A brand that sells garden and pool goods online needs a tracked pool cleaning robot with a floating battery. Its customers own private pools and want floor, walls and waterline cleaned without a mains lead in the water. They lift the machine out wet and empty it by hand, and some will haul it up by its cable. The robot travels by parcel, and returned units must be opened, repaired and sealed again. Wear parts and filters should be replaceable at home with a screwdriver at most.

It works in chlorinated or salted water and stands in the sun between runs. It should sense walls before it hits them, be visible at dusk, and treat part of the water for smell and sun-cream film. No finger may reach moving blades. This is a premium product.

The maker is a plastics moulder with a hand assembly line. Its tools may have side slides, but it has no two-material moulding and no unscrewing cores.

| Target or limit | Value |
|---|---|
| Volume | 20,000 a year |
| Robot, without cable | at most 620 x 460 x 260 mm |
| Mass, robot and float | at most 13 kg |
| Pool depth; protection | 3 m; IP68 |
| Running time per charge | 2.5 h |
| Supply; continuous power | 21.6 V nominal; at most 250 W |
| Existing charger | 25.5 V, 2.5 A |
| Water flow | at least 16 m³/h |
| Dirt held; particle size | at least 5 litres; 200 microns and over |
| Travel | at least 12 m/min |
| Lifting the robot out, full of water | 400 N |
| Pull on the cable | 200 N |
| Pull on the float when carried | 80 N |
| Hand load on parts that open | 30 N |

## Design

**What holds it on a wall**

Climbing sets the first balance. At 16 m³/h through the impeller's 2,830 mm² ring, water leaves at 1.6 m/s and pushes back with about 7 N (4.4 kg/s x 1.6 m/s). The robot must therefore be nearly weightless in water. I let the body and rollers flood and add two foam blocks of 30 x 244 x 53 mm, about 0.78 litre together. By estimate it is then 0.3 kg heavy, or 3 N, and needs a friction coefficient of 3/7 = 0.43. Whether wet fins grip so well must be tested, also at the waterline, where each 0.1 litre lifted out adds 1 N. Without the foam it would weigh more than the jet's push.

**Pump in the middle, a filter at each end**

One 5-litre basket of the chosen section would be about 155 mm long, and would push the pump and its jet off centre. Two baskets of about 3 litres each, fore and aft, keep the jet central and let the robot work in both directions. Water enters through a slot under each basket, rises through a flap that keeps dirt in, passes 180-micron mesh and leaves through the top grille. Two drawers of activated carbon beside the pump take a side stream.

The impeller has four flat blades at 24°. At 22 mm radius and the 2,700 rpm that the motor reaches at 21.6 V, they would advance water at 6.2 x tan 24° = 2.8 m/s without slip, 1.8 times what the flow needs. The motor gives 0.45 N m, or 127 W at that speed.

**One dry box for three motors**

A motor at each driven roller would need its own watertight can and cable entry. I put all three motors in one polycarbonate box across the middle. The track motors lie in line, 36 mm in diameter and 84 mm long, and the 56 mm pump motor stands between them with 3 mm free on each side.

At 3 m the water presses on each long wall with about 950 N (0.03 MPa x 271 x 117 mm). The wall is 3.5 mm thick, with seven ribs running round the outside from flange to flange. A 3 mm soft EPDM cord lies in a 2.3 mm groove, so it is squeezed by 23%, under 14 screws. Welding the box would save them, but returned units could not be opened. The pump motor is clamped to an anodised aluminium mount that passes through the lid and carries its heat into the water.

**Tracks that turn the brushes**

Each track is a toothed loop round a drive pulley at the top and two end wheels, all with 22 teeth, so the brush rollers turn with the pulley. Left and right rollers are separate and the robot steers by speed difference. On a level floor it runs on fins of 52 mm radius, with the track about 11 mm clear. Over a hump or a drain cover, the track and four small wheels carry it.

The gear motor's 3 N m gives 84 N at the track's 35.7 mm pitch radius, and 58 N a side at the fins. Submerged weight asks for only 3 N. The rest is for seals, dragging fins and grit.

A sprung tensioner would be one more mechanism in sandy water. Instead the polyurethane loop is moulded 6.6 mm short. Its 3 x 18.5 mm band at 150 MPa has a stiffness of 8,300 N, so 6.6 mm on 1,213 mm gives 45 N. At rated pull, shared evenly by both wheels, the upper runs carry 87 N and 3 N, both taut until creep takes 3 N. With the load all on one wheel, or at the motor's 6 N m peak, the slack run can go loose; a fixed shoe over the pulley, with about 1 mm of play against teeth 2.6 mm high, keeps them in mesh.

**Torque out, water kept out**

If the pulley sat on the motor's output shaft, the track's 90 N would act 26 mm outside the bearing and bend the shaft with 2.3 N m at the bearing, right beside the seals. So the pulley runs on a journal of the side frame, and is driven through two flats on a 12 mm shaft of 316 steel that carries torque only. Pressure on the journal is 90 N / (22 x 9.7 mm) = 0.4 MPa. Each of the three shafts has two lip seals face to face with grease between them. An aluminium carrier centres each gear motor in the same bore line as bearing and seals; a stamped bracket resists its torque.

**Float and cable**

The charger settles six lithium cells in series, 25.2 V when full. Four abreast, of 3.5 Ah each, give 14 Ah, or 302 Wh, and take about 6 h to fill at the charger's 2.5 A. The float's outer edge is stepped and hard to seal, so a flat inner rectangle of 196 x 222 mm is sealed instead and the ring outside it floods. Fifteen screws stand outside the cord. A membrane vent evens out pressure.

The cable has two 2.5 mm² cores. Over 3.5 m they lose about 0.5 V at 9.5 A. A screwed clamp at each end takes the pull off the gland. Inside the box, the leads lie in loops long enough for the lid to rest beside it. Four rangers and four lamps have their own leads with M8 plugs, so a ranger, or a fascia with its bonded lamps, can be changed without opening the box.

**Materials and tools**

At 20,000 a year moulds pay for nearly every piece, with walls mostly of 2 to 3.5 mm and draft of 0.5° to 1°. Most parts in the sun are ASA; the handle is PC-ABS, the fascias are polycarbonate and the tub is ABS. These three need UV stabiliser; life in sun, chlorine and salt is untested. Side frames and impeller are glass-filled polypropylene, and pulleys, idlers and wheels are acetal. Threads in plastic are formed by the screws, which suits tools without unscrewing cores. Soft mouldings are separate pieces that are stretched on, glued, held by studs or laid in grooves. Only shafts, axles, motor carriers and pump mount are turned; foam is sawn. Motors, seals, bearings, glands, connectors and battery pack are bought.

**Building and opening it**

The motor box is built first, with the drive seals pushed in over the shafts before the lid goes on, and tested for leaks before a body hides it. It is screwed into the tub, the leads are plugged in, and the filters and shell follow. Side frames, pulleys and rollers come next. The track goes on slack and the idlers tighten it; then the side covers close.

The owner opens two lids to 95° and lifts the filters out. Four screws under the lids free the centre panel, and two more the grille over the impeller. A track, brush or sponge ring is reached by removing one side cover and its inset plate with a screwdriver.

**Check against the brief**

- Size: met, 558 x 412 x 235 mm over fins, covers and grille, of 620 x 460 x 260.
- Mass: not shown. The estimate, about 12 kg with the float, is too near 13 kg, so it must be weighed.
- Depth and IP68: the cable's 3.5 m are enough for 3 m; sealing and the box's bending at 3 m are to be tested.
- Running time: missed in wall work. On the floor it is met by estimate: with 2.4 A for the pump at 2,100 rpm the robot takes 83 W, or 3.6 h. If the pump takes its full 7 A at 2,700 rpm, it needs 3.3 A at 2,100 rpm, which makes 102 W and still leaves 2.9 h; cells of 2.5 Ah would leave only 2.1 h. At full power 14 Ah / 9.5 A gives about 1.5 h. Full power for 2.5 h would take 24 Ah, a larger float and about a kilogram more, which brings the mass to its limit of 13 kg and would have to be weighed, so the buyer must say before release whether wall work must last that long. The model has neither that pack nor that float.
- Power: met at 21.6 V, (7 + 2 x 1.2 A) x 21.6 V = 203 W for the motors and about 5 W for the rest, under 250 W. With the pack full at 25.2 V, the controller must hold the pump to 7 A in continuous running, not its present 9.5 A, to stay at 242 W. Short peaks reach 14.8 A, or 320 W.
- Charger: not shown. The panel board's diode must take 0.3 V off its 25.5 V to the end of charging, or the board needs a regulator.
- Flow: to be tested. At 2,100 rpm it is about eight tenths of the flow at 2,700 rpm, so long running and full flow do not come together; the buyer must say if they have to, which takes the larger pack.
- Dirt: met, about 6 litres against 5. Particle size: the mesh meets it, 180 microns against 200; leakage past the lid seams is to be tested.
- Travel: met without slip, 54 rpm x 2π x 48 mm = 16 m/min against 12 at 21.6 V, even with the fins folded down to the sponge rings.
- Lifting at 400 N, cable and coupling at 200 N, float at 80 N and lids at 30 N: to be tested. Four screws join handle to shell, and four more join shell to tub.
- Fingers: to be tried with a child's test finger. The smallest is 5.6 mm thick, and would pass a grille with a single ring, whose openings are about 10 mm across their narrow way. Three rings leave 5 mm at most, and with a filter out, 24 fins round the pump's mouth leave less than 5 mm. Rings and fins each close about 15% more of the water's way than the wider gaps would, which costs some flow. The way in past an open carbon drawer is to be tested; only if a finger gets through there does each lid need a switch that stops the pump as it opens, which the model doesn't have.
- Volume: the processes suit it. Cost: not costed.
- Parcel: open. Over 100 Wh the pack ships as fully regulated class 9 dangerous goods, so it needs a carrier that takes it. UN 38.3 tests are due at any size.
- Sensing, dusk, carbon: to be tested in a pool.

Some weak spots stay open. The centre of buoyancy is only 2 mm above the centre of mass, so the robot hardly rights itself; the foam must move higher. The track cannot be retensioned if it creeps; if tests show that, the idlers need adjustable posts. The carbon drawers slide open only when the front filter is out. Whether the jet folds the fins far enough for the sponge rings, 4 mm smaller in radius, to touch must be tried in a tank.

design.py (build123d, millimetres) builds the pieces and their assembly, and ends with product, the parts list, where each made piece names the folder of its shop programs. Its other words: bodies: what moves as one, the first standing still; joins: how the copies of a body hold; joints: a tree, each at 0 in the pose drawn; stops: copies that meet at the end of a range; couples: gears, screws, belts and cables; rolls: how it runs on the floor; cables: drawn only; order: each copy with the way it comes from, and how far; show: about six seconds of the product at work; along: threaded on before the wire is fixed; limbs: a latch, tab or flap that bends as part of its piece; yearly: how many are made in a year; spec: the ratings, loads, sizes and flows of such a product; drives: what moves each axis. Part 1 of 4:

FILE: design.py
"""Tracked pool cleaning robot with a floating battery. x forward, y to its left, z up; the handle is at the rear."""

import math
from functools import cache

from build123d import *


# ---- mouldings and screws
WALL = 2.5
DRAFT = 1
FINE_DRAFT = 0.6  # ribs, bosses and deep walls
RIB_DRAFT = 0.5  # ribs that run down a deep wall
CORNER_R, ROOT_R = 1.2, 0.7  # inside corners between walls, and at the roots of ribs and bosses
SHUT_OFF = 3.5  # edges at which the halves of a mould shut on each other lean so far
GATE_ROOM = 0.6  # between an edge that has a gate's scar and its neighbour
PILOT = {2.9: 2.3, 3.5: 2.8, 4.2: 3.3}  # holes for thread-forming screws
PC_PILOT = {2.9: 2.6, 3.5: 3.1, 4.2: 3.7}  # the same in PC, whose bosses crack round a tighter hole
CLEAR = {2.9: 3.2, 3.5: 3.9, 4.2: 4.6, 3: 3.4, 4: 4.5}
BOSS = {2.9: 6.5, 3.5: 7.5, 4.2: 9}
WELL = {2.9: 6.6, 3.5: 7.8, 4.2: 9.2}  # room for a sunk head

# ---- axes
AXLE_X, AXLE_Z = 227, 52
DRIVE_Z = 121
IDLER_X, IDLER_Z, IDLER_R = 72.5, 107, 20  # radius
HINGE_X, HINGE_Z, HINGE_Y, LID_OPEN = 30, 220, 80, 95
AUX_X, AUX_Y, AUX_Z, AUX_D, AUX_W, AUX_PIN = 100, 134.5, 25, 26, 10, (4, 20)  # above the tracks' tread and below the intakes

# ---- plans of the body: half width, then for an end (x where the side ends, x and y of the knee, x of the nose, nose radius)
SIDE_R, KNEE_R = 25, 45
SEAM_Z = 159  # between tub and shell
BELT_LINE = (158, (182, 239, 100, 252, 220))
TUB_WALL, FLOOR_Z, LEDGE_Z = 3, 20, 126
TUB_BASIN = [(FLOOR_Z, 143, (138, 166, 114, 168, 900)), (60, 144, (141, 169, 115, 171, 900)), (100, 145, (145, 174, 114, 177, 900)), (LEDGE_Z, 146, (152, 186, 112, 190, 900))]
TUB_BAND = [(LEDGE_Z, 152, (176, 228, 100, 239, 220)), (138, 157.4, (181.4, 238.4, 99.6, 251.4, 220)), (176, 158.5, (182.4, 239.5, 100.3, 252.5, 220))]
SHELL_WALL = 2.8
SHELL_ROWS = [  # height, half width, front end, rear end
    (SEAM_Z, *BELT_LINE, BELT_LINE[1]),
    (178, 157.5, (181.6, 238.5, 99.7, 251.5, 220), (181.6, 238.5, 99.7, 251.5, 220)),
    (182, 155.5, (181, 236, 99.5, 248, 260), (180, 234, 99, 246, 260)),
    (206, 139, (176, 221, 100, 232, 400), (163, 203, 92, 212, 400)),
    (222, 126, (152, 186, 90, 194, 400), (152, 183, 88, 190, 400)),
    (232, 113, (130, 160, 80, 166, 400), (130, 160, 80, 166, 400)),
]
CROWN_Z, CROWN_R = 230.5, 4000  # the domed top
HATCH = [(171, 34, 200), (168, 76, 40), (134, 111, 35)]  # a quarter of the opening for lids and centre panel
HATCH_LEDGE_Z, HATCH_SKIRT_Z, HATCH_LEDGE = 222, 204, 3
SCOOP = [(186, -182, 58), (229, -179, 76)]  # finger room, 28 before and under the handle: height, x of its wall, half width
VENT_AT, VENT_ANGLE, AIR_HOLE_AT, BLEED_X = (167, 98), 38, (192, 117), 206
SHELL_SCREWS = [((167, 141), 176), ((-167, 141), 176)]  # place and seat height; a driver passes between tub and rollers
SHELL_PEGS, PEG_SOCKET = [((206, 83), 190), ((-206, 83), 180)], 5

# ---- handle
HANDLE_WALL = 3
HANDLE_ROWS = [(195, 150.2, (169, 241, 83, 251, 400)), (206, 142.6, (168, 238, 78, 247, 400)), (222, 129.8, (166, 234, 72, 242, 400)), (236, 113, (160, 221, 61, 227, 400))]
HANDLE_SIDE = [(-38, 197, 3), (-92, 225.5, 20), (-165, 225.5, 60), (-205, 234, 30), (-270, 234), (-270, 217), (-215, 217, 30), (-185, 209, 40), (-150, 197, 12)]
HANDLE_GAP = [(0, 123), (-160, 123, 40), (-211, 70, 12)]  # half of the room inside the loop
HANDLE_STEP = [(56, 236), (62, 231.5), (200, 231.5)]  # the bar stands proud of its legs
HANDLE_SCREWS = [((-190, 100), 203), ((-115, 137), 193)]  # place and seat height
HANDLE_WELL, HANDLE_HOLE = BOSS[4.2] + 1.2, 5.2  # they take up 0.8 of scatter between the two mouldings
GRIP_Z, GRIP_HALF, GRIP_SCREW, HANDLE_NOSE_X = 217, 61, (-222, 40), -240.4

# ---- fascias, lamps and rangers
FASCIA_HALF, FASCIA_Z, FASCIA_SET = 148.4, (141, 174), 0.6
REVEAL = [(95, 150), (95, 173.9), (135, 177.3), (150.9, 177.3, 9), (152.5, 150)]  # the shell is bevelled round the fascias' corners
EYE_HOLE_Y, CHIN_X = 20, 245  # small holes beside an end ranger, and slots under it
FASCIA_SCREW_Y, FASCIA_SCREW_Z, FASCIA_TAB_X = 100, 152, 220
EYE_Z = 158  # end rangers and lamps
LAMP_Y, LAMP_SIZE, LAMP_CUP, LAMP_BOARD = 58, (52, 7), (60, 16, 8), (55, 11, 1)
RANGER_D, RANGER_H, RANGER_THREAD, RANGER_NUT = 27, 4.5, 22, (27, 4)
END_RANGER_X = 246
SIDE_RANGER_X, SIDE_RANGER_Y = 115, 157
UPSTAND = [(36, SEAM_Z), (45, 174, 4), (130, 174, 10), (136, SEAM_Z)]  # the tub rises round the side ranger

# ---- centre panel, lids, grille
PANEL_EDGE = [(46, 130), (46, 45, 6), (55, 36, 6)]
LID_GAP = 1.5
PANEL_SCREWS, PANEL_SEAT_Z, PANEL_FOOT_W = (52, 101), 216.5, 8  # under the lids
SEAM_LIP_Z, SEAM_LIP_HALF, SEAM_LIP_W = (225, 226.8), 67, 4
ARM_W, ARM_ROOM_Z, ARM_STOP, LUG_T, PIN_D, PIN_L, PIN_PLAY = 24, 227, 5.4, 2.6, 3, 30, 0.3
LATCH_X, LATCH_HALF, LATCH_T, LATCH_FOOT_Z, BARB = 153, 26, 1.4, 223.5, 1.4
TETHER_Y, TETHER_D = 47, 14
CLAMP_X, CLAMP_W, CLAMP_T, CLAMP_BITE, CLAMP_Z = 14.5, 12, 3.5, 0.5, 203  # the tether's anchorage
DUCT_R, GRILLE_R, GRILLE_TAIL_R, GRILLE_Z, VANES = 32, 34.3, 10, (221, 235), 12
VANE_R, VANE_SWEEP, VANE_ROOT, VANE_T, GRILLE_RING_R, GRILLE_HUB = 42, 40, 4.8, 1.7, (14.6, 20.8, 26.8), (6.6, 4.2)  # the rings leave 5 at most, and a small child's finger is 5.6 thick
GRILLE_SCREW_X = 41

# ---- sealed motor unit
BOX_WALL, BOX_HALF, BOX_R, BOX_Z = 3.5, (39.5, 135.5), 12, (29, 146)  # inside at the flange; bottom and flange heights
BOX_FLANGE, BOX_LID_Z = 14, 166
BOX_RIBS, BOX_RIB_T, BOX_RIB_H = [(0, y) for y in (-90, -56, -28, 0, 28, 56, 90)], 3.6, (9.5, 4)  # clear of the drain flaps' studs; thickness at the flange; height on wall and floor
CORD_D, GROOVE_W, GROOVE_H, GROOVE_OUT = 3, 3.9, 2.3, 3.6
BOX_SCREWS = [(s * 49.5, y) for s in (-1, 1) for y in (-112, -56, 0, 56, 112)] + [(x, s * 145.5) for s in (-1, 1) for x in (-24, 24)]
BOX_FEET = (27, 117)  # each foot is also a post for a motor bracket
DRIVE_SEAL, PUMP_SEAL, SEAL_W, SEAL_PRESS = (12, 24), (8, 22), 7, 0.15  # shaft and seat, to DIN 3760
SEAL_BOSS_D, SEAL_BOSS_Y, SEAT_D, SPIGOT_D = 31, 168, 23.92, 21
BEARING_Y, BEARING_W = 145.5, 6  # bearing 6901
GEAR_FACE_Y, GEAR_D, GEAR_L, GEAR_PCD, GEAR_PILOT = 115, 36, 84, 28, 22
MOTOR_SHAFT_D, MOTOR_FLAT, GEAR_SHAFT_L = 8, 3, 20
CARRIER_T, CARRIER_L, CARRIER_BORE, CARRIER_RECESS, CARRIER_PLAY = 12, 30, 17, 3, 0.04
SHAFT_D, END_D, SHAFT_FLAT, COLLAR_D, SHAFT_Y, SOCKET_L, SET_SCREWS = 11.99, 11, 3.5, 16, (119.5, 193.5), 16.5, (4.5, 11.5)  # 12 g6 in bearing and seals
BRACKET_T, BRACKET_W, BRACKET_FOOT, BRACKET_Z, BRACKET_HOLE = 2, 70, 20, 64, 5
BOARD_T = 1.6
MAIN_BOARD, MAIN_BOARD_Z, MAIN_BOARD_SCREWS = (70, 190), 42, [(s * 30, y) for s in (-1, 1) for y in (-90, 0, 90)]
PUMP_FACE_Z, PUMP_D, PUMP_L, PUMP_FLANGE, PUMP_HOLES, PUMP_PILOT = 152, 56, 90, (57, 4), 47.14, 38.1  # NEMA 23 face
PUMP_SHAFT_TOP, PUMP_BOSS_Z, NECK_D = 208.5, 181, 29
MOUNT_D, MOUNT_Z, MOUNT_RING_R, MOUNT_HOLE, MOUNT_SEAT_D, MOUNT_RECESS = 50, 160.2, 19.5, 12, 22.05, (PUMP_PILOT + 0.1, 2)  # its bores leave room for the anodising
IMPELLER_Z, IMPELLER_R, BLADES, BLADE_ANGLE, BLADE_T, HUB_D = 202, 30.8, 4, 24, 2, 14  # it turns anticlockwise, seen from above
LEAD_Y, LEAD_PITCH, LEAD_THREAD, LEAD_SPANNER, LEAD_MOUTH, LEAD_PLUG_L = 120, 19, 11, 14, 5.5, 27  # M8 connectors to IEC 61076-2-104
TETHER_GLAND = (22.5, 1.41, 27, 30, 28, 6)  # PG16: thread, pitch, spanner, locknut spanner, height, locknut thickness
DUCT_Z, DECK_Z, DECK_HALF, DUCT_LEGS, DUCT_SEAT_Z = 187, 193, (46, 107), (31, 46), 177
GUARD_FINS, GUARD_R, CHANNEL_X, CHANNEL_ANGLE, DOME_HOLE = 36, (35, 42), 20, 63, 23
DRAWER_Y, DRAWER_X, DRAWER_W, DRAWER_H, DRAWER_OUT, DRAWER_LUG, RUNNER_H = 85, (-36, 46), 37, 26, 60, (4, 5), 4
FOAM_X, FOAM_HALF, FOAM_H, FOAM_HOLE = (168, 198), 122, 53, 8

# ---- filters
CARTRIDGE_PLAN = [(60, 105, 8), (131, 105, 25), (163, 73, 25), (165, 36, 6), (142, 32, 4)]
CARTRIDGE_WALL, CARTRIDGE_Z = 2.2, (FLOOR_Z + TUB_WALL, 213)
WINDOW_ROWS, WINDOW_H = (55, 96, 137, 178), 35
INTAKE_X, INTAKE, INTAKE_Z, CHIMNEY_Z = 112, (18, 140), 13, 62
FLAP_T, PEG_D = 1.5, 4
INTAKE_PEGS = [(95, y) for y in (-60, -20, 20, 60)]
DRAIN_Y, DRAIN_FLAP, DRAIN_PEGS = 62, (62, 56), [(x, 22) for x in (-20, 0, 20)]
SPRUE_HOLE, SPRUE_Y = 8, 44  # under a drain flap
GATE_X, GATE_RELIEF = 75, (12, 0.7)  # the tub is relieved under the scar of the cartridge's gate
COVER_T = 3.4
CATCH_X, CATCH_W, CATCH_T, CATCH_Z, CATCH_WINDOW, CATCH_BARB = 100, 25, 2, 190, (21, 17), 2
GRIP_STRAP_W, GRIP_STRAP_T, GRIP_NECK_W, GRIP_SLOT_Y = 14, 1.5, 6, (40, 58)

# ---- track sides: sizes along y are distances from the robot's middle
FRAME_Y, FRAME_T = 158.6, 3
FRAME_OUTLINE = [(0, 175, 36), (170, 97, 4), (170, 20.5, 6)]
FRAME_SCREWS = [(s * x, z) for s in (-1, 1) for x, z in ((118, 45), (42, 70), (112, 108))]
SKID = [(128, 48), (108, 23, 6)]
JOURNAL_D, JOURNAL_Y, SHOE_ANGLE, SHOE_PLAY = 22, (170.8, 180.5), 50, 0.8  # the drive pulley's own bearing, and the shoe over it
COVER_OUTLINE = [(0, 178, 40), (246, 67, 17), (246, 31, 17), (0, 74, 80)]
COVER_ROWS = [(159.2, -4.5), (189, 0), (199, 1), (203.5, 3.6), (207, 8)]  # distance, inset
COVER_Y, COVER_CROWN_R, COVER_RIM_Y, HOOD_X = 206, 6500, 188.5, 170
COVER_SCREW, COVER_SEAT_Y = (146, 60), 192
APEX_VENT_Y = 195
PLATE_OUTLINE = [(0, 169, 28), (112, 119, 10), (112, 84, 10), (102, 66, 3), (0, 82, 70)]
PLATE_END_X = PLATE_OUTLINE[1][0] + 0.3 - GATE_ROOM  # the plate ends short of its recess, for the gate's scar
PLATE_Y, PLATE_SEAT_Y, PLATE_SCREWS = 202.5, 196.5, [(-IDLER_X, IDLER_Z), (IDLER_X, IDLER_Z), (0, 88)]
FUNNEL_R, THROAT_R, THROAT_Y = 25, 15.5, 195
POST_D = 10
TRACK_Y, TRACK_W = 165, 18.5
TEETH, TRACK_TEETH, PITCH_R, TRACK_BACK, TRACK_LAND, TOOTH_H, RIB_H = 22, 119, 35.7, 1.5, 1.5, 2.6, 3.4  # inner teeth
TRACK_GRIP = 0.65  # so far the loop at its free length lies within each wheel
WHEEL_Y, WHEEL_W, FLANGE_R, WHEEL_WEB, WHEEL_SCREW_R = 164.5, 22, 40, 12.5, 14.5
AXLE_D, AXLE_HALF, AXLE_TAP, AXLE_CHAMFER = 10, 194, 12, 0.6
BUSH_OD, BUSH_L, BUSH_FLANGE, BUSH_PRESS, BUSH_PLAY = 12, 10, 18, 0.04, 0.1  # in a 12 H7 seat
ROLLER_R, ROLLER_Y, FLOOD_R = 34, 5.2, 28.5  # the flood holes reach this radius
BRUSH_R, BRUSH_L, FIN_ROWS, FINS, FIN_ANGLE, FIN_T, FIN_RIB_R = 52, 121, 18, 6, 27, (1.7, 0.9), 44
SPONGE_R, SPONGE_BORE_R, SPONGE_Y, SPONGE_W = 48, 31, 124.5, 37
SUPPORT_T, SUPPORT_SCREWS = 3.6, (208, 224)

# ---- float: its own frame has y toward the handle
FLOAT_AT, FLOAT_TURN, FLOAT_H = (-510, -5, 0), -1.3, 80
FLOAT_TOP_ROWS = [(36, 120.3, 146.3, 143), (47, 120, 146, 142.7), (57, 119, 144.5, 141), (67, 111, 141, 136.5), (73, 105.5, 135, 133.5), (78.5, 98.5, 111, 130), (FLOAT_H, 94, 101, 128)]  # height, half width, nose, tail
FLOAT_HULL_ROWS = [(20, 117, 135, 137), (34, 119.5, 143, 142.3), (48, 120, 146, 142.7)]
FLOAT_SPLIT = [(-200, 38), (-134, 38, 6), (-122, 47, 6), (200, 47)]
FLOAT_BASIN, FLOAT_SEAL, FLOAT_SEAL_Y, FLOAT_CORD_D = (180, 206), (196, 222, 18), -3, 3.5
FLOAT_SCREWS = [(s * 109, y) for s in (-1, 1) for y in (-98, -35, 30, 92)] + [(s * x, y) for s in (-1, 1) for x, y in ((56, -126), (28, 116), (86, 116))] + [(0, -126)]
FLOAT_SEAT_Z, FLOAT_GLAND_Z, FLOAT_GLAND_Y, FLOAT_CLAMP_Y = 50, 47, 110.5, 90
FLOAT_WEB_T = 1.4
BREATHER_Z, BREATHER_D, BREATHER_HOLE = 70, 10.2, 4
BOW_SLOTS = [(s * x, -136.5) for x in (53, 62, 71) for s in (1, -1)]
LOOP_Y, LOOP_LEAN, LOOP_HALF, LOOP_L, LOOP_T, LOOP_HOLE = 122, 27, 98, 136, 12, (152, 55, 112)
LOOP_FOOT_SCREWS, LOOP_TOP_SCREWS = [(s * x, z) for x, z in ((46, 55), (70, 70)) for s in (-1, 1)], [(x, 156) for x in (-72, 72)]
FILM, FILM_T, OVERLAY_T = (132, 193, 20), 0.5, 0.25
POWER_KEY, MODE_KEYS, SOCKET_AT, SOCKET_ROOM = ((-25, -54), 30), ([(26, 24), (26, 58)], 22), (-25, 54), 28
KEY_TOP_Z, LIGHT_PIPE_D, SOCKET_HOLE = FLOAT_H - OVERLAY_T, 3, 16.2
KEY_CROWN, KEY_STEM_Z, KEY_TRAVEL = 1.2, 5.25, 0.5
PILOT_LAMPS = [(-24, y) for y in (-27, -19, -11, -3, 14)] + [(31, y) for y in (-50, -26, -2)] + [(-2, 42)]
PANEL_BOARD, PANEL_BOARD_Z, PANEL_BOARD_SCREWS = (130, 170), 67, [(s * 56, y) for s in (-1, 1) for y in (-76, 0, 76)] + [(0, -76), (14, 41)]
CELL_D, CELL_L, PACK_Y, PACK_Z, PACK_SCREWS = 18.4, 65, -25, 9, (64, 50)  # 18650 cells, 6 in series and 4 abreast; forward, to balance the handle

# ---- on the tether
BUOY_AT, BUOY_WAY, BUOY_R, BUOY_L, BUOY_SCREW = (-22, 242, 217), (-0.08, 0.73, -0.68), 27, 92, (27, 14)
BUOY_COLLAR, BUOY_HOLE = 2, (39, 7)
COUPLING_AT, STRAP_AT, STRAP_WAY = (-325, 492, 31), (-272, 440, 20), (0.85, 0.53, 0)

XZ, YZ = Plane.XZ, Plane.YZ  # levels on XZ run toward -y
ADD, CUT, KEEP = Mode.ADD, Mode.SUBTRACT, Mode.INTERSECT
ORIGIN = [(0, 0)]
FAR = 400


# ---------------------------------------------------------------- sketches and features
def tan(degrees):
    return math.tan(math.radians(degrees))


def polar(radius, degrees):
    return radius * math.cos(math.radians(degrees)), radius * math.sin(math.radians(degrees))


def quarters(*points):
    """Each point in all four quarters."""
    return [(sx * x, sy * y) for x, y in points for sx in (1, -1) for sy in (1, -1)]


def pairs(seats):
    """Each (place, height) on both sides of the robot."""
    return [([(x, y), (x, -y)], z) for (x, y), z in seats]


def about_x(corners):
    """An outline from its half at +y."""
    return [*corners, *[(x, -y, *r) for x, y, *r in reversed(corners) if y]]


def about_y(corners):
    """An outline from its half at +x."""
    return [*corners, *[(-x, y, *r) for x, y, *r in reversed(corners) if x]]


def oblong(width, height, radius=0, at=(0, 0), angle=0):
    """Corners of a rectangle; a radius of half its height makes it a slot."""
    points = [Vector(sx * width / 2, sy * height / 2).rotate(Axis.Z, angle) for sx, sy in ((1, 1), (-1, 1), (-1, -1), (1, -1))]
    return [(at[0] + p.X, at[1] + p.Y, radius) for p in points]


def between(x0, x1, y0, y1, radius=0):
    return oblong(abs(x1 - x0), abs(y1 - y0), radius, ((x0 + x1) / 2, (y0 + y1) / 2))


def strip(path, width):
    """Corners of a band of even width along a path of (x, y, radius)."""
    points = [Vector(p[0], p[1]) for p in path]
    ways = [(b - a).normalized() for a, b in zip(points, points[1:])]
    sides = {1: [], -1: []}
    for corner, point, a, b in zip(path, points, [ways[0], *ways], [*ways, ways[-1]]):
        across = Vector(-a.Y - b.Y, a.X + b.X) * (width / 2 / (1 + a.dot(b)))
        for s, side in sides.items():
            radius = corner[2] - s * math.copysign(width / 2, a.cross(b).Z) if len(corner) > 2 else 0
            side.append((point.X + s * across.X, point.Y + s * across.Y, radius))
    return sides[1] + sides[-1][::-1]


def outline(corners, level=0, inset=0, plane=Plane.XY):
    """A sketch through corners (x, y, radius) at a level over the plane, moved in all round by inset."""
    points = [Vector(c[0], c[1]) for c in corners]
    hand = math.copysign(1, sum(a.cross(b).Z for a, b in zip(points, points[1:] + points[:1])))
    turns = []
    for k, corner in enumerate(corners):
        a, b = (points[k] - points[k - 1]).normalized(), (points[(k + 1) % len(points)] - points[k]).normalized()
        point = points[k] + Vector(-a.Y - b.Y, a.X + b.X) * (hand * inset / (1 + a.dot(b)))
        bend = math.atan2(a.cross(b).Z, a.dot(b))
        radius = max(corner[2] - inset * hand * math.copysign(1, bend), 0.2) if len(corner) > 2 and corner[2] else 0
        reach = radius * math.tan(abs(bend) / 2)
        turns.append((point - a * reach, point + (b - a).normalized() * (radius / math.cos(bend / 2) - radius), point + b * reach))
    edges = []
    for (start, middle, end), following in zip(turns, turns[1:] + turns[:1]):
        if (end - start).length > 1e-6:
            edges.append(Edge.make_three_point_arc(start, middle, end))
        if (following[0] - end).length > 1e-6:
            edges.append(Edge.make_line(end, following[0]))
    return Face(Wire(edges)).moved(plane.offset(level).location)


def prism(corners, start, end, draft=0, inset=0, plane=Plane.XY, mode=ADD):
    """Extrudes an outline from one level to another, narrowing by the draft."""
    sketch = outline(corners, start, inset, plane)
    if draft:
        loft([sketch, outline(corners, end, inset + abs(end - start) * tan(draft), plane)], ruled=True, mode=mode)
    else:
        extrude(sketch, abs(end - start), plane.z_dir * math.copysign(1, end - start), mode=mode)


def pegs(d, start, end, at=ORIGIN, draft=FINE_DRAFT, plane=Plane.XY, mode=ADD):
    """Round bosses or holes, d across at the first level and narrowing by the draft toward the second."""
    height = abs(end - start)
    with Locations(*[plane.location * Pos(x, y, (start + end) / 2) * Rot(180 * (end < start), 0, 0) for x, y in at]):
        if draft:
            Cone(d / 2, d / 2 - height * tan(draft), height, mode=mode)
        else:
            Cylinder(d / 2, height, mode=mode)


def holes(d, start, end, at=ORIGIN, draft=0, plane=Plane.XY):
    pegs(d, start, end, at, draft, plane, CUT)


def turned(profile, mode=ADD):
    """Revolves a profile of (radius, height) about z."""
    revolve(outline(profile, plane=XZ), Axis.Z, mode=mode)


def ring(outer, inner, start, end, draft=FINE_DRAFT):
    """A round wall between two radii that thins toward its end."""
    lean = abs(end - start) * tan(draft)
    turned([(inner, start), (outer, start), (outer - lean, end), (inner + lean, end)])


def drafted(corners, start, end, draft=FINE_DRAFT, inset=0, plane=Plane.XY):
    """The solid of prism(), for use in a pattern."""
    with BuildPart() as solid:
        prism(corners, start, end, draft, inset, plane)
    return solid.part


def fence(corners, width, start, end, draft=FINE_DRAFT):
    """A closed wall along an outline, of that width at its start."""
    with BuildPart() as wall:
        prism(corners, start, end, draft, -width / 2)
        prism(corners, start, end, -draft, width / 2, mode=CUT)
    return wall.part


def notches(part, *levels, but=()):
    """The edges at which two faces meet in a sharp inside corner: all, or those that lie flat at the levels, but for those at other levels."""
    def flat(edge, heights):
        return any(all(abs((edge @ t).Z - z) < 0.01 for t in (0, 0.5, 1)) for z in heights)

    sides = {}
    for face in part.faces():
        for edge in face.edges():
            if (flat(edge, levels) or not levels) and not flat(edge, but):
                sides.setdefault(edge, []).append(face.normal_at(edge @ 0.5))
    return ShapeList(edge for edge, normals in sides.items() if normals[0].cross(normals[-1]).dot(edge % 0.5) < -0.6)


def coves(part, radius, length=40):
    """Strips that round the long, straight inside corners of a part."""
    strips = []
    for edge in notches(part).filter_by(lambda edge: edge.length > length and (edge % 0 - edge % 1).length < 0.001):
        a, b = [face.normal_at(edge @ 0.5) for face in part.faces() if edge in face.edges()]
        out, centre = (a + b).normalized(), edge @ 0 + (a + b) * (radius / (1 + a.dot(b)))
        ends, root = (centre - a * radius, centre - b * radius), edge @ 0 - out * (radius / 2)
        section = [Edge.make_three_point_arc(ends[0], centre - out * radius, ends[1]), *[Edge.make_line(end, root) for end in ends]]
        strips.append(Solid.extrude(Face(Wire(section)), edge @ 1 - edge @ 0))
    return strips


def upright(edges, height=10):
    """Those of the edges that rise by more than the height."""
    return edges.filter_by(lambda edge: abs((edge @ 1 - edge @ 0).Z) > height)


def plan(half, front, rear=None):
    """The body's outline from above."""
    def end(s, side_x, knee_x, knee_y, nose_x, nose_r):
        return [(s * side_x, -s * half, SIDE_R), (s * knee_x, -s * knee_y, KNEE_R), (s * nose_x, 0, nose_r), (s * knee_x, s * knee_y, KNEE_R), (s * side_x, s * half, SIDE_R)]
    return end(1, *front) + end(-1, *(rear or front))


def crown(below=0):
    """The ball whose cap is the robot's top."""
    return Solid.make_sphere(CROWN_R - below, Plane((0, 0, CROWN_Z - CROWN_R), (0, 0, -1), (1, 0, 0)))


HATCH_PLAN = about_y([(x, -y, r) for x, y, r in reversed(HATCH)] + HATCH)
PANEL_PLAN = about_y(about_x(PANEL_EDGE))
FASCIA_WINDOW = about_y([(FASCIA_HALF - abs(z - SEAM_Z) * tan(SHUT_OFF), z, r) for z, r in ((FASCIA_Z[0], 7), (SEAM_Z, 0), (FASCIA_Z[1], 7))])  # its ends lean from the seam
GRILLE_SLOPE = math.asin((GRILLE_R - GRILLE_TAIL_R) / TETHER_Y)
GRILLE_TIP = GRILLE_R / math.sin(GRILLE_SLOPE)
TEARDROP = about_y([(0, GRILLE_TIP, GRILLE_TAIL_R), ((GRILLE_TIP + GRILLE_R) * math.tan(GRILLE_SLOPE), -GRILLE_R, GRILLE_R)])
LAMP_ANGLE = math.degrees(math.atan2(BELT_LINE[1][3] - BELT_LINE[1][1], BELT_LINE[1][2]))
LAMP_X = BELT_LINE[1][3] - LAMP_Y * tan(LAMP_ANGLE) - (FASCIA_SET + WALL) / math.cos(math.radians(LAMP_ANGLE))
LAMP_PLANES = [Plane((LAMP_X, s * LAMP_Y, EYE_Z), (*polar(1, 90 + s * LAMP_ANGLE), 0), (*polar(1, s * LAMP_ANGLE), 0)) for s in (1, -1)]  # on the fascia's back
BOX_PLAN = oblong(2 * BOX_HALF[0], 2 * BOX_HALF[1], BOX_R)
TUB_FLOOR_Z = FLOOR_Z + TUB_WALL


def chimney(inset=0):
    """The inside of the shaft that rises into a cartridge, from above."""
    return between(INTAKE_X - 22 + inset, INTAKE_X + INTAKE[0] / 2 + 2.6 - inset, inset - INTAKE[1] / 2 - 2.6, INTAKE[1] / 2 + 2.6 - inset, 6 - inset)


# ---------------------------------------------------------------- body
@cache
def tub_body(inset=0):
    """The tub as one solid, or the room that a wall of that thickness leaves in it."""
    with BuildPart() as body:
        lifts = (inset, 0, 0, inset)
        loft([outline(plan(*row), z + lift, inset) for (z, *row), lift in zip(TUB_BASIN, lifts)], ruled=True)
        lifts = (inset, 0.4 * inset, inset)
        loft([outline(plan(*row), z + lift, inset) for (z, *row), lift in zip(TUB_BAND, lifts)], ruled=True)
    return body.part


@cache
def over_tub():
    """All that lies over the tub's rim: it dips for the fascias and rises at the side rangers."""
    with BuildPart() as room:
        prism([(-FAR, SEAM_Z), *UPSTAND, (FAR, SEAM_Z), (FAR, FAR), (-FAR, FAR)], -FAR, FAR, plane=XZ)
        for s in (1, -1):
            prism(FASCIA_WINDOW, s * 160, s * FAR, plane=YZ)
    return room.part


def shaft_notch():
    r = SEAL_BOSS_D / 2 + 0.6
    return about_y([(r, DRIVE_Z - r, r - 1), (r + 1.5, 180)])


def wheel_wells(wall=0):
    """The pockets of the auxiliary wheels, with so much wall round them."""
    return [drafted(oblong(AUX_D + 3, AUX_W + 1.2, 1, at), FLOOR_Z, AUX_Z + AUX_D / 2 + 1.5 + wall, inset=-wall) for at in quarters((AUX_X, AUX_Y))]


def make_tub():
    drains = [(x, s * (DRAIN_Y - 5)) for x in (-22, -11, 11, 22) for s in (1, -1)]
    with BuildPart() as tub:
        add(tub_body())
        fillet(notches(tub.part, LEDGE_Z), TUB_WALL / 2)
        for s in (1, -1):  # bosses for the side frames, and a rib that shuts the shaft's notch against them
            pegs(8, s * 143, s * FRAME_Y, FRAME_SCREWS, plane=XZ)
            prism(shaft_notch(), s * 143, s * (FRAME_Y - 0.2), FINE_DRAFT, -2.8, XZ)
        add(tub_body(TUB_WALL), mode=CUT)
        fillet(notches(tub.part, TUB_FLOOR_Z, LEDGE_Z + TUB_WALL), TUB_WALL / 2)
        add(over_tub(), mode=CUT)
        for s in (1, -1):
            holes(PILOT[3.5], s * FRAME_Y, s * (FRAME_Y - 13.5), FRAME_SCREWS, FINE_DRAFT, XZ)
            prism(shaft_notch(), s * 140, s * 165, -FINE_DRAFT, plane=XZ, mode=CUT)  # the motor unit drops in here
            holes(RANGER_THREAD + 0.3, s * 150, s * 165, [(SIDE_RANGER_X, SEAM_Z)], plane=XZ)
            prism([(48, 171, 1), (SIDE_RANGER_X + 14, 172.8, 13), (SIDE_RANGER_X + 14, 145, 13), (102, 145, 20)], s * SIDE_RANGER_Y, s * 165, plane=XZ, mode=CUT)
        # wells that carry the shell, each with a rim that locates its boss
        for at, z in pairs(SHELL_SCREWS):
            pegs(15.6, LEDGE_Z + 1, z + 2, at, DRAFT)
            holes(11, LEDGE_Z, z - TUB_WALL, at, DRAFT)
            holes(BOSS[4.2] + 0.3, z, z + 2, at, -10)
            holes(CLEAR[4.2], z - TUB_WALL, z, at)
        for at, z in pairs(SHELL_PEGS):
            pegs(15, LEDGE_Z + 1, z + PEG_SOCKET, at, DRAFT)
            holes(10.4, LEDGE_Z, z - TUB_WALL, at, DRAFT)
            holes(BOSS[3.5] + 0.3, z, z + PEG_SOCKET, at, -5)
        fillet(notches(tub.part, LEDGE_Z + TUB_WALL), ROOT_R)
        add([drafted(oblong(4.5, 2.4, 1, (s * CHIN_X, y)), LEDGE_Z, FASCIA_Z[0], DRAFT) for y in (-5, 0, 5) for s in (1, -1)], mode=CUT)
        add([drafted(oblong(12, 6, 0, (s * END_RANGER_X, 0)), FASCIA_Z[0] + 0.1 - GATE_ROOM, FASCIA_Z[0] + 1, -45) for s in (1, -1)], mode=CUT)  # room for the scars of the fascias' gates
        # forked tabs for the fascias
        add([drafted(oblong(3.4, 14, 0, (x, y)), LEDGE_Z + 1, FASCIA_SCREW_Z + 6) for x, y in quarters((FASCIA_TAB_X - 1.45, FASCIA_SCREW_Y))])
        for s in (1, -1):
            add([drafted([(y - 1.9, FASCIA_SCREW_Z - 2, 1.8), (y + 1.9, FASCIA_SCREW_Z - 2, 1.8), (y + 2.2, 165), (y - 2.2, 165)], s * (FASCIA_TAB_X - 5), s * (FASCIA_TAB_X + 2), 0, plane=YZ) for y in (FASCIA_SCREW_Y, -FASCIA_SCREW_Y)], mode=CUT)
        holes(CLEAR[3.5], LEDGE_Z, LEDGE_Z + TUB_WALL, [(s * x, 0) for x in SUPPORT_SCREWS for s in (1, -1)])
        # intakes with a spigot that fills the cartridge's chimney and a lip that reaches toward the pool's floor, and guides for the cartridge's foot
        for s in (1, -1):
            intake = oblong(*INTAKE, 5, (s * INTAKE_X, 0))
            prism(intake, FLOOR_Z + 1, INTAKE_Z, 2, -2.6)
            prism(intake, INTAKE_Z, TUB_FLOOR_Z, DRAFT, -0.15, mode=CUT)
        add([drafted(oblong(56, 2.2, 0, p), TUB_FLOOR_Z - 1, TUB_FLOOR_Z + 10, 2) for p in quarters((96, 105))])
        add([drafted(oblong(2.2, 70, 0, p), TUB_FLOOR_Z - 1, TUB_FLOOR_Z + 10, 2) for p in quarters((60, 55))])
        fillet(notches(tub.part, FLOOR_Z, TUB_FLOOR_Z), ROOT_R)
        add([fence([(s * x, y, r) for x, y, r in chimney(1.3)], 2, TUB_FLOOR_Z - 1, TUB_FLOOR_Z + 10, 1.5) for s in (1, -1)])  # the chimney stands close round its square root
        # drain slots, holes for their flaps' studs, seats for the motor unit
        add([drafted(oblong(6, 34, 3, p), FLOOR_Z, TUB_FLOOR_Z, 0) for p in drains], mode=CUT)
        holes(PEG_D, FLOOR_Z, TUB_FLOOR_Z, [(x, s * (DRAIN_Y + y)) for x, y in DRAIN_PEGS for s in (1, -1)])
        holes(SPRUE_HOLE, FLOOR_Z, TUB_FLOOR_Z, [(0, SPRUE_Y)])
        holes(GATE_RELIEF[0], TUB_FLOOR_Z, TUB_FLOOR_Z - GATE_RELIEF[1], [(s * GATE_X, 0) for s in (1, -1)], 60)
        pegs(13, TUB_FLOOR_Z, TUB_FLOOR_Z + 2.5, quarters(BOX_FEET), 5)
        holes(BOSS[4.2] + 0.2, TUB_FLOOR_Z, TUB_FLOOR_Z + 2.5, quarters(BOX_FEET), -10)
        holes(CLEAR[4.2], FLOOR_Z, TUB_FLOOR_Z, quarters(BOX_FEET))
        add(wheel_wells(WALL))
        add(wheel_wells(), mode=CUT)
        for x, y in quarters((AUX_X, AUX_Y)):
            holes(AUX_PIN[0] + PIN_PLAY, -y - 10, -y + 10, [(x, AUX_Z)], plane=XZ)
    return tub.part


@cache
def shell_body(inset=0):
    """The shell as one solid, or the room that a wall of that thickness leaves in it."""
    drops, insets = (1, 0.2, 0.45, 0.7, 0.9, 0.9), (1, 1, 0.9, 0.75, 0.55, 0.55)
    with BuildPart() as body:
        loft([outline(plan(*row), z - drop * inset, inset * part) for (z, *row), drop, part in zip(SHELL_ROWS, drops, insets)], ruled=True)
        add(crown(inset), mode=KEEP)
        loft([outline(between(-FAR, x, -half, half, 22), z - inset, -inset) for z, x, half in SCOOP], ruled=True, mode=CUT)
    return body.part


def reveals(inset=0):
    """What is cut from the shell round the four corners of the fascias."""
    with BuildPart() as bevel:
        for end, side in quarters((1, 1)):
            prism([(side * y, z, *r) for y, z, *r in REVEAL], end * 160, end * BELT_LINE[1][3], inset=inset, plane=YZ)
        loft([outline(plan(*BELT_LINE), z, depth - inset) for z, depth in ((149, 1.5), (FASCIA_Z[1], 1.25), (178, 0.2))], ruled=True, mode=CUT)
    return bevel.part


def make_shell():
    with BuildPart() as inside:
        for at, z in pairs(SHELL_SCREWS):
            pegs(BOSS[4.2], z, 225, at, -FINE_DRAFT)
            for x, y in at:  # webs to the walls
                add([drafted(corners, z + 3, 215, -FINE_DRAFT) for corners in (between(x, x + math.copysign(30, x), y - 0.7, y + 0.7), between(x - 0.7, x + 0.7, y, y + math.copysign(20, y)))])
            holes(PILOT[4.2], z, 225, at, FINE_DRAFT)
        for at, z in pairs(SHELL_PEGS):
            pegs(BOSS[3.5], z, 225, at, -FINE_DRAFT)
            holes(PILOT[4.2], z, 225, at, FINE_DRAFT)
        for at, z in pairs(HANDLE_SCREWS):
            pegs(HANDLE_WELL + 4.6, z - WALL, 228, at, -DRAFT)
        prism(HATCH_PLAN, HATCH_LEDGE_Z - WALL, 232, -DRAFT, -WALL)
        prism(HATCH_PLAN, HATCH_SKIRT_Z, HATCH_LEDGE_Z - 1, -DRAFT, HATCH_LEDGE - 2.1)
        add(shell_body(SHELL_WALL / 2), mode=KEEP)
    with BuildPart() as badge:  # shallow field round the bleed holes
        prism([(189, 54), (213, 44, 5), (213, -44, 5), (189, -54)], 205, 230, -10)
        add(shell_body().moved(Pos(0, 0, -0.7)), mode=CUT)
    with BuildPart() as shell:
        add(shell_body())
        add(shell_body(SHELL_WALL), mode=CUT)
        add(inside.part)
        prism(HATCH_PLAN, HATCH_LEDGE_Z, 233, -DRAFT, mode=CUT)
        prism(HATCH_PLAN, HATCH_LEDGE_Z, HATCH_SKIRT_Z - 1, FINE_DRAFT, HATCH_LEDGE, mode=CUT)
        fillet(notches(shell.part).filter_by(lambda edge: edge.center().Z > HATCH_LEDGE_Z + 1 and edge.center().X > -HATCH[0][0] - WALL - 1), ROOT_R)  # root of the hatch's rim
        for s in (1, -1):
            prism(between(s * 160, s * HATCH[0][0], -LATCH_HALF - 3, LATCH_HALF + 3), HATCH_LEDGE_Z, HATCH_SKIRT_Z - 1, mode=CUT)  # the latch hooks under the rim
            prism(FASCIA_WINDOW, s * 160, s * FAR, plane=YZ, mode=CUT)
        add(reveals(), mode=CUT)
        prism([(UPSTAND[0][0], 150), *UPSTAND, (UPSTAND[-1][0], 150)], -FAR, FAR, inset=-0.2, plane=XZ, mode=CUT)
        # bosses for the centre panel, webbed to the hatch's skirt
        pegs(BOSS[3.5] + 0.3, HATCH_SKIRT_Z, PANEL_SEAT_Z, quarters(PANEL_SCREWS))
        add([drafted(oblong(3, 7, 0, p), HATCH_SKIRT_Z, PANEL_SEAT_Z - 1) for p in quarters((PANEL_SCREWS[0], PANEL_SCREWS[1] + 5.2))])
        holes(PILOT[3.5], PANEL_SEAT_Z, HATCH_SKIRT_Z, quarters(PANEL_SCREWS), FINE_DRAFT)
        for at, z in pairs(HANDLE_SCREWS):
            holes(HANDLE_WELL, z, 230, at, -DRAFT)
            holes(HANDLE_HOLE, z - WALL, z, at)
        # vents and bleed holes: the air leaves as the robot sinks
        add(badge.part, mode=CUT)
        add([drafted(oblong(11, 3, 1.5, (x, y), math.copysign(VENT_ANGLE, x * y)), 218, 230, -2) for x, y in quarters(VENT_AT)], mode=CUT)
        holes(3, 200, 216, [AIR_HOLE_AT, (AIR_HOLE_AT[0], -AIR_HOLE_AT[1])])
        holes(1.5, 208, 222, [(BLEED_X + x, y) for x in (-3, 3) for y in (-10, -5, 0, 5, 10)])
    return shell.part


@cache
def handle_body(inset=0):
    """The handle before the shell's room is taken out of it, or its hollow."""
    top = [(x, z - inset, *r) for x, z, *r in HANDLE_SIDE[1:5]]
    with BuildPart() as body:
        loft([outline(plan(*row), z - 0.4 * inset, inset) for z, *row in HANDLE_ROWS], ruled=True)
        prism([(-92, 180), *top, (-270, 180)] if inset else HANDLE_SIDE, -FAR, FAR, plane=XZ, mode=KEEP)
        prism(about_x(HANDLE_GAP), 180, 240, -DRAFT, 0.8 - inset, mode=CUT)
        for s in (1, -1):
            prism([(s * y, z) for y, z in [*HANDLE_STEP, (HANDLE_STEP[-1][0], HANDLE_STEP[0][1])]], -FAR, 0, inset=-inset, plane=YZ, mode=CUT)
    return body.part


def make_handle():
    grip_screws = [GRIP_SCREW, (GRIP_SCREW[0], -GRIP_SCREW[1])]
    with BuildPart() as hollow:
        add(handle_body(HANDLE_WALL))
        prism(between(-128, 0, -FAR, FAR), 170, 240, 2, mode=CUT)
    with BuildPart() as bosses:
        for at, z in pairs(HANDLE_SCREWS):
            pegs(BOSS[4.2], z, 232, at, -FINE_DRAFT)
        pegs(BOSS[2.9], GRIP_Z, 233, grip_screws, -FINE_DRAFT)
        add(handle_body(HANDLE_WALL / 2), mode=KEEP)
    with BuildPart() as handle:
        add(handle_body())
        add(hollow.part, mode=CUT)
        add(shell_body().moved(Pos(0, 0, 0.2)), mode=CUT)
        prism(between(-FAR, -200, -GRIP_HALF - 0.3, GRIP_HALF + 0.3), GRIP_Z, 205, -DRAFT, mode=CUT)  # seat of the grip
        prism(between(-FAR, HANDLE_NOSE_X, -GRIP_HALF, GRIP_HALF), GRIP_Z, 230, -DRAFT, mode=CUT)  # a land for the gate
        add(bosses.part)
        for at, z in pairs(HANDLE_SCREWS):
            holes(PILOT[4.2], z, z + (21.5 if z > 200 else 13.5), at, FINE_DRAFT)
        holes(PILOT[2.9], GRIP_Z, 230, grip_screws, FINE_DRAFT)
    return handle.part


def make_handle_grip():
    """Closes the hollow bar from below."""
    front = HANDLE_GAP[-1][0] + 0.4
    with BuildPart() as grip:
        prism(between(-240, front + 2.4, -GRIP_HALF, GRIP_HALF, 2), GRIP_Z - 2.2, GRIP_Z, -DRAFT)
        prism(between(front, front + 2.4, 3 - GRIP_HALF, GRIP_HALF - 3), GRIP_Z, GRIP_Z + 10, DRAFT)
        holes(CLEAR[2.9], GRIP_Z - 3, GRIP_Z, [GRIP_SCREW, (GRIP_SCREW[0], -GRIP_SCREW[1])])
    return grip.part


def ranger_dish(inset=0):
    with BuildPart() as dish:
        loft([outline(oblong(width, height, height / 2, (0, EYE_Z)), x - inset, -inset, YZ) for x, width, height in ((END_RANGER_X, 36, 28), (END_RANGER_X + 5, 58, 30))], ruled=True)
    return dish.part


def make_fascia():
    screws = [(s * FASCIA_SCREW_Y, FASCIA_SCREW_Z) for s in (1, -1)]
    with BuildPart() as room:
        prism(plan(*BELT_LINE), 130, 185, inset=FASCIA_SET + WALL)
        add(ranger_dish(WALL), mode=CUT)
        pegs(BOSS[3.5], FASCIA_TAB_X, 245, screws, -FINE_DRAFT, YZ, CUT)
    with BuildPart() as fascia:
        prism(FASCIA_WINDOW, 255, 170, FINE_DRAFT, 0.1, YZ)
        prism(plan(*BELT_LINE), 135, 180, inset=FASCIA_SET, mode=KEEP)
        add(room.part, mode=CUT)
        add(ranger_dish(), mode=CUT)
        holes(RANGER_THREAD + 0.3, 235, 250, [(0, EYE_Z)], plane=YZ)
        holes(3, 250, 235, [(s * EYE_HOLE_Y, EYE_Z) for s in (1, -1)], plane=YZ)
        holes(PC_PILOT[3.5], FASCIA_TAB_X, FASCIA_TAB_X + 12, screws, FINE_DRAFT, YZ)
        for plane in LAMP_PLANES:
            prism(oblong(*LAMP_SIZE, LAMP_SIZE[1] / 2), WALL + 0.5, -0.5, -9, -0.05, plane, CUT)
    return fascia.part


def make_lamp_lens():
    """A clear cup whose window fills the slot in the fascia; z points out of the robot."""
    length, width, depth = LAMP_CUP
    with BuildPart() as lens:
        prism(oblong(length, width, 3), 0, -depth, -DRAFT)
        prism(oblong(*LAMP_SIZE, LAMP_SIZE[1] / 2), WALL, 0, -9)
        prism(oblong(LAMP_BOARD[0] + 0.4, LAMP_BOARD[1] + 0.4, 1.2), -4, -depth, -DRAFT, mode=CUT)
        prism(oblong(LAMP_BOARD[0] - 1.6, LAMP_BOARD[1] - 1.6, 1), -4, -1.6, DRAFT, mode=CUT)
        prism(oblong(LAMP_SIZE[0] - 3, LAMP_SIZE[1] - 3, 2), -1.6, 0.6, DRAFT, mode=CUT)
    return lens.part


def make_lamp_board():
    with BuildPart() as board:
        prism(oblong(*LAMP_BOARD[:2], 1), 0, LAMP_BOARD[2])
    return board.part


def make_lamp_potting():
    with BuildPart() as resin:
        prism(oblong(LAMP_BOARD[0] + 0.4, LAMP_BOARD[1] + 0.4, 1.2), -4 - LAMP_BOARD[2], -LAMP_CUP[2], -DRAFT)
    return resin.part

def outlet_rim(inset=0):
    """The raised rim round the grille, or the hollow under it."""
    with BuildPart() as rim:
        loft([outline(TEARDROP, 226 - inset, -15), outline(TEARDROP, GRILLE_Z[1] - 1 - inset, -4 + 0.4 * inset)], ruled=True)
    return rim.part


def make_centre_panel():
    pins = [(HINGE_X, HINGE_Z), (-HINGE_X, HINGE_Z)]
    with BuildPart() as room:
        prism(HATCH_PLAN, 215, 235, DRAFT, 2.2)
        add(crown(WALL), mode=KEEP)
        add(outlet_rim(WALL))
    with BuildPart() as lip:  # under the lids' seams, so that the pump draws little water there
        prism(PANEL_PLAN, *SEAM_LIP_Z, inset=-SEAM_LIP_W)
        prism(PANEL_PLAN, SEAM_LIP_Z[1], 228.6)
        prism(PANEL_PLAN, SEAM_LIP_Z[0], 229, inset=1.8, mode=CUT)
        prism(oblong(FAR, 2 * SEAM_LIP_HALF), SEAM_LIP_Z[0], 229, -SHUT_OFF, mode=KEEP)
    with BuildPart() as panel:
        prism(HATCH_PLAN, HATCH_LEDGE_Z, 235, DRAFT, 0.4)
        prism(PANEL_PLAN, 200, 240, mode=KEEP)
        add(crown(), mode=KEEP)
        add(outlet_rim())
        add(room.part, mode=CUT)
        prism(TEARDROP, 225, 240, inset=-0.3, mode=CUT)
        add([drafted(oblong(9, 1.6, 0.8, polar(GRILLE_R + 2.3, a), a + 90), 226, 240, 0) for a in (30, 150, 210, 270, 330)], mode=CUT)
        add(lip.part)
        # feet that are screwed down from above with the lids open: the panel comes off to clear the impeller
        edge = PANEL_EDGE[0][0]
        for x, y in quarters(PANEL_SCREWS):
            s = math.copysign(1, x)
            with BuildPart():
                prism([(s * a, z) for a, z in ((edge - 2.4, PANEL_SEAT_Z), (edge + 11, PANEL_SEAT_Z), (edge + 11, PANEL_SEAT_Z + WALL), (edge + 0.1, PANEL_SEAT_Z + WALL), (edge - 0.1, 228), (edge - 2.6, 228))], -FAR, FAR, plane=XZ)
                prism(oblong(FAR, PANEL_FOOT_W, 0, (x, y)), PANEL_SEAT_Z, 229, -SHUT_OFF, mode=KEEP)
        holes(CLEAR[3.5], PANEL_SEAT_Z, PANEL_SEAT_Z + WALL, quarters(PANEL_SCREWS))
        # ribs that carry the hinge pins
        add([drafted(oblong(2 * edge - 3, LUG_T - 0.25, 0, (0, side * (HINGE_Y + s * (PIN_L - LUG_T) / 2))), HINGE_Z - 4.5, 228, -FINE_DRAFT) for s in (1, -1) for side in (1, -1)])
        for s in (1, -1):
            holes(PIN_D + PIN_PLAY, s * (HINGE_Y - PIN_L / 2 - 1), s * (HINGE_Y + PIN_L / 2 + 1), pins, plane=XZ)
    return panel.part


def hinge_arm():
    """A gooseneck that swings round the centre panel's edge and stops against its underside, seen along y."""
    corners = [(-3.5, 3.5, 3.3), (-3.5, -3, 3), (0.4, -8, 3), (1.2, -23.5, 5), (24.3, -23.5, 12), (24.8, 8), (20.2, 8), (19.9, -19, 12), (ARM_STOP, -19, 1), (3.5, 3.5, 3.3)]
    return [(HINGE_X + x, HINGE_Z + z, *r) for x, z, *r in corners]


LID_NOTCH = about_x([(180, LATCH_HALF + 6), (LATCH_X, LATCH_HALF + 1, 5)])


def make_lid():
    trap_z, cheek_y, nose = CARTRIDGE_Z[1] + COVER_T + 0.1, LATCH_HALF + 0.4, HATCH[0][0] - 0.9
    with BuildPart() as cheeks:  # they shut the ends of the latch's U, so that the pump draws little water there
        for s in (1, -1):
            prism(between(LATCH_X - 4, nose, s * cheek_y, s * (cheek_y + 1.9)), HATCH_LEDGE_Z, 200, FINE_DRAFT)
        prism(between(LATCH_X - 4, nose, 200.3, 240, 7), -FAR, FAR, plane=XZ, mode=KEEP)
        for s in (1, -1):
            prism([(LATCH_X - 4, s * cheek_y), (nose - 0.4, s * cheek_y), (nose - 0.4, s * (cheek_y + 5.5)), (LATCH_X - 4, s * (cheek_y + 1.9))], HATCH_LEDGE_Z, HATCH_LEDGE_Z + 4, -DRAFT)
        prism(LID_NOTCH, HATCH_LEDGE_Z + 2, 235, -DRAFT, -0.15, mode=CUT)
    with BuildPart() as room:
        prism(HATCH_PLAN, HATCH_LEDGE_Z - 8, 235, DRAFT, 2.5)
        prism(between(0, 54, -FAR, FAR), 210, 235, 2)
        add(crown(WALL), mode=KEEP)
        prism(between(0, 53.5, -FAR, FAR), 210, ARM_ROOM_Z)
        add([drafted(oblong(62, 1.8, 0, (102, y)), trap_z, 231, -FINE_DRAFT) for y in (-63, 63)], mode=CUT)  # these hold the cartridge down on its intake
        add([drafted(oblong(76, 1.7, 0, (91, side * (HINGE_Y + s * (ARM_W / 2 - 2)))), HATCH_LEDGE_Z, 231, -FINE_DRAFT) for s in (1, -1) for side in (1, -1)], mode=CUT)  # these spread the arms' load
        prism(between(LATCH_X - 13, LATCH_X + 1, -LATCH_HALF, LATCH_HALF), LATCH_FOOT_Z, 231, -DRAFT, mode=CUT)
        for s in (1, -1):  # these locate the latch for welding, on both sides of its gate's scar
            prism(between(LATCH_X - 13.8, LATCH_X - 12.2, s * 3, s * (LATCH_HALF - 2)), LATCH_FOOT_Z - LATCH_T, 231, -DRAFT, mode=CUT)
    with BuildPart() as arm:
        prism(hinge_arm(), -ARM_W, ARM_W, plane=XZ)
        prism(oblong(200, ARM_W), 229, 190, FINE_DRAFT, mode=KEEP)
    with BuildPart() as lid:
        prism(HATCH_PLAN, HATCH_LEDGE_Z, 235, DRAFT, 0.5)
        prism(between(60, 145, -66, 66), trap_z, HATCH_LEDGE_Z)
        prism(between(0, FAR, -FAR, FAR), 200, 240, mode=KEEP)
        prism(PANEL_PLAN, 200, 240, inset=-LID_GAP, mode=CUT)
        add(crown(), mode=KEEP)
        add(room.part, mode=CUT)
        prism(LID_NOTCH, 215, 235, -DRAFT, mode=CUT)
        add(cheeks.part)
        for y in (HINGE_Y, -HINGE_Y):
            add(arm.part.moved(Pos(0, y, 0)))
        holes(PIN_D - 0.01, -100, 100, [(HINGE_X, HINGE_Z)], plane=XZ)
    return lid.part


def latch_profile():
    outer, fin, floor, top = HATCH[0][0] - 1.3, LATCH_X + 4.5, 218, 225.8
    return strip([(LATCH_X - 12, LATCH_FOOT_Z - LATCH_T / 2), (LATCH_X - 2, LATCH_FOOT_Z - LATCH_T / 2, 2), (LATCH_X - 2, 201, 7), (outer, 201, 7), (outer, floor, 1.2), (fin, floor, 1.5), (fin, top, 1.2), (fin + 2.5, top)], LATCH_T)


def make_lid_latch():
    """A U spring with a finger recess: the finger pushes the fin back, the barb leaves the shell's rim, and the fin's hook lifts the lid."""
    rim_x, top = HATCH[0][0], HATCH_LEDGE_Z - WALL - 0.25
    barb = [(rim_x - 1.6, top), (rim_x + BARB, top), (rim_x + BARB, top - 0.8), (rim_x - 1.6, top - 8)]
    with BuildPart() as latch:
        for s in (1, -1):
            prism(latch_profile(), 0, s * LATCH_HALF, 0.5, plane=XZ)
            prism(barb, 0, s * 12, 0.5, plane=XZ)
    return latch.part


def make_grille():
    bottom, top = GRILLE_Z
    ears = [(s * GRILLE_SCREW_X, 0) for s in (1, -1)]
    with BuildPart() as vane:
        revolve(outline([(VANE_R + s * t / 2, z) for s, t, z in ((-1, VANE_T, bottom), (1, VANE_T, bottom), (1, VANE_T - 0.5, top - 0.5), (-1, VANE_T - 0.5, top - 0.5))], plane=XZ), Axis.Z, VANE_SWEEP)
    with BuildPart() as rings:
        for r in GRILLE_RING_R:
            ring(r + VANE_T / 2, r - VANE_T / 2, bottom, top - 0.5, DRAFT)
    with BuildPart() as tail:  # hollow under the tether's collar
        prism(TEARDROP, bottom, top - 2, DRAFT, 2)
        pegs(2 * GRILLE_R - 0.6, bottom, top, draft=-DRAFT, mode=CUT)
        fillet(upright(tail.edges().filter_by(lambda edge: edge.center().Y < GRILLE_R)), 1)
        fillet(tail.edges().group_by(Axis.Z)[-1], ROOT_R)
    with BuildPart() as grille:
        prism(TEARDROP, bottom, top, DRAFT)
        prism(oblong(2 * GRILLE_SCREW_X + 9, 9, 4.5), bottom, bottom + 2.2)  # ears
        holes(2 * DUCT_R, bottom, top, draft=-DRAFT)
        add(tail.part, mode=CUT)
        with PolarLocations(0, VANES):
            add(vane.part.moved(Pos(VANE_ROOT, VANE_R) * Rot(0, 0, -90)))
        add(rings.part.moved(Rot(0, 0, 20)))  # so turned, the seams of their faces lie clear of the vanes' roots
        ring(*GRILLE_HUB, bottom, top - 0.5, DRAFT)
        fillet(upright(notches(grille.part)), ROOT_R)
        ring(GRILLE_HUB[1] + 0.5, 1.5, bottom, bottom + 2, DRAFT)  # shuts the hub to fingers, and drains it
        holes(TETHER_D + 0.6, top - 3, top, [(0, TETHER_Y)])
        holes(CLEAR[2.9], bottom, bottom + 3, ears)
    return grille.part


# ---------------------------------------------------------------- water path
SADDLE_POCKETS = [between(s * (CLAMP_X - 1.8), s * (CLAMP_X + 1.8), TETHER_Y - 12.8, TETHER_Y - 2.5) for s in (1, -1)]
CLAMP_SCREWS = [(s * CLAMP_X, 0) for s in (1, -1)]


def make_pump_duct():
    """The duct round the impeller, on a deck that guides the carbon drawers and anchors the tether."""
    deck_top, legs, ears = DECK_Z + WALL, quarters(DUCT_LEGS), [(s * GRILLE_SCREW_X, 0) for s in (1, -1)]
    foot, reach, vee = BOX_LID_Z + 0.3, DRAWER_W / 2 + 1.4, (TETHER_D / 2 - CLAMP_BITE) * math.sqrt(2)
    with BuildPart() as duct:
        prism(oblong(2 * DECK_HALF[0], 2 * DECK_HALF[1], 4), DECK_Z, deck_top)
        # A channel joins the room under each drawer to the pump's mouth, whose suction draws a side stream down through three slots and the carbon.
        for s in (1, -1):
            y = s * DRAWER_Y
            guide = [(DECK_HALF[0] - 4, y - reach), (DRAWER_X[0] - 1.4, y - reach, 3), (DRAWER_X[0] - 1.4, y + reach, 3), (DECK_HALF[0] - 4, y + reach)]
            prism(strip(guide, 2.2), DECK_Z, foot, FINE_DRAFT)
            prism(between(1 - CHANNEL_X, CHANNEL_X - 1, y - s * (reach + 2), y - s * (reach - 2)), foot, foot + 9, DRAFT, mode=CUT)
            for side in (1, -1):
                x_in, y_in = polar(GUARD_R[0], CHANNEL_ANGLE)
                prism(strip([(side * x_in, s * y_in), (side * CHANNEL_X, s * CHANNEL_X * tan(CHANNEL_ANGLE), 5), (side * CHANNEL_X, y - s * reach)], 2.2), DECK_Z, foot, FINE_DRAFT)
        fillet(upright(notches(duct.part)), ROOT_R)
        # fins round the mouth keep fingers from the impeller when a cartridge is out
        angles = [(k + 0.5) * 360 / GUARD_FINS for k in range(GUARD_FINS)]
        with Locations(*[Rot(0, 0, a) for a in angles if a % 180 < CHANNEL_ANGLE or a % 180 > 180 - CHANNEL_ANGLE]):
            add(drafted(between(*GUARD_R, -1, 1), DECK_Z, BOX_LID_Z + 1))
        pegs(13, DECK_Z, DUCT_SEAT_Z, legs, DRAFT)
        pegs(BOSS[2.9] + 0.5, deck_top, GRILLE_Z[0], ears)
        fillet(notches(duct.part, DECK_Z, deck_top), ROOT_R)
        holes(2 * DUCT_R + 2, DECK_Z, deck_top)
        turned([(DUCT_R - 0.3, DECK_Z), (DUCT_R, GRILLE_Z[0]), (DUCT_R + 2.2, GRILLE_Z[0]), (DUCT_R + 2.6, deck_top), (DUCT_R + 6, DECK_Z), (DUCT_R + 4.2, DECK_Z, CORNER_R), (DUCT_R + 4, DUCT_Z), (DUCT_R + 2.4, DUCT_Z)])
        fillet(notches(duct.part, deck_top), CORNER_R)
        holes(PILOT[2.9], GRILLE_Z[0], GRILLE_Z[0] - 11, ears, FINE_DRAFT)
        holes(3.4, DECK_Z - 1, GRILLE_Z[0] - 13, ears, DRAFT)
        holes(WELL[3.5] + 0.6, deck_top, DUCT_SEAT_Z + WALL, legs, DRAFT)
        holes(CLEAR[3.5], DUCT_SEAT_Z, DUCT_SEAT_Z + WALL, legs)
        holes(DOME_HOLE, DECK_Z, deck_top + 1, [(0, TETHER_Y)], DRAFT)  # these two clear the tether's gland
        prism(between(-10, 10, DUCT_R - 3, TETHER_Y), DECK_Z + 1, DUCT_Z, -DRAFT, mode=CUT)
        # the clamp presses the tether into a vee between two blocks
        prism(about_y([(0, TETHER_Y - vee), (vee, TETHER_Y), (vee + 3.5, TETHER_Y), (1, DUCT_R + 1.5)]), deck_top, CLAMP_Z + CLAMP_W / 2, FINE_DRAFT)
        for s in (1, -1):
            prism([(s * (CLAMP_X - 4), DUCT_R - 0.8), (s * (CLAMP_X + 4), DUCT_R - 4.5), (s * (CLAMP_X + 4), TETHER_Y), (s * (CLAMP_X - 4), TETHER_Y)], deck_top, CLAMP_Z + 4.5, FINE_DRAFT)
        add([drafted(pocket, DECK_Z - 2, CLAMP_Z - 4, DRAFT) for pocket in SADDLE_POCKETS], mode=CUT)
        holes(PILOT[3.5], -TETHER_Y, 15 - TETHER_Y, [(x, CLAMP_Z) for x, _ in CLAMP_SCREWS], FINE_DRAFT, XZ)
        # a drawer's lug runs in the middle slot and stops at its ends
        add([drafted(between(DRAWER_X[0], DRAWER_X[0] + DRAWER_LUG[0] + DRAWER_OUT, s * DRAWER_Y + step - 3, s * DRAWER_Y + step + 3), DECK_Z - 1, deck_top, 0) for s in (1, -1) for step in (-11, 0, 11)], mode=CUT)
    return duct.part


def make_tether_clamp():
    """A toothed saddle that takes the tether's pull off the gland."""
    r, half = TETHER_D / 2, CLAMP_W / 2
    section = about_x([(-r - 3, half - 0.3), (-r, half), (-r, 4.8), (CLAMP_BITE - r, 4), (CLAMP_BITE - r, 3), (-r, 2.2)])
    with BuildPart() as clamp:
        revolve(outline(section), Axis.Y, 180)
        for s in (1, -1):
            prism([(s * (r + 1), -half), (s * (CLAMP_X + 4.5), -half, 3), (s * (CLAMP_X + 4.5), half, 3), (s * (r + 1), half)], 0, CLAMP_T, DRAFT)
        holes(CLEAR[3.5], 0, CLAMP_T, CLAMP_SCREWS)
    return clamp.part
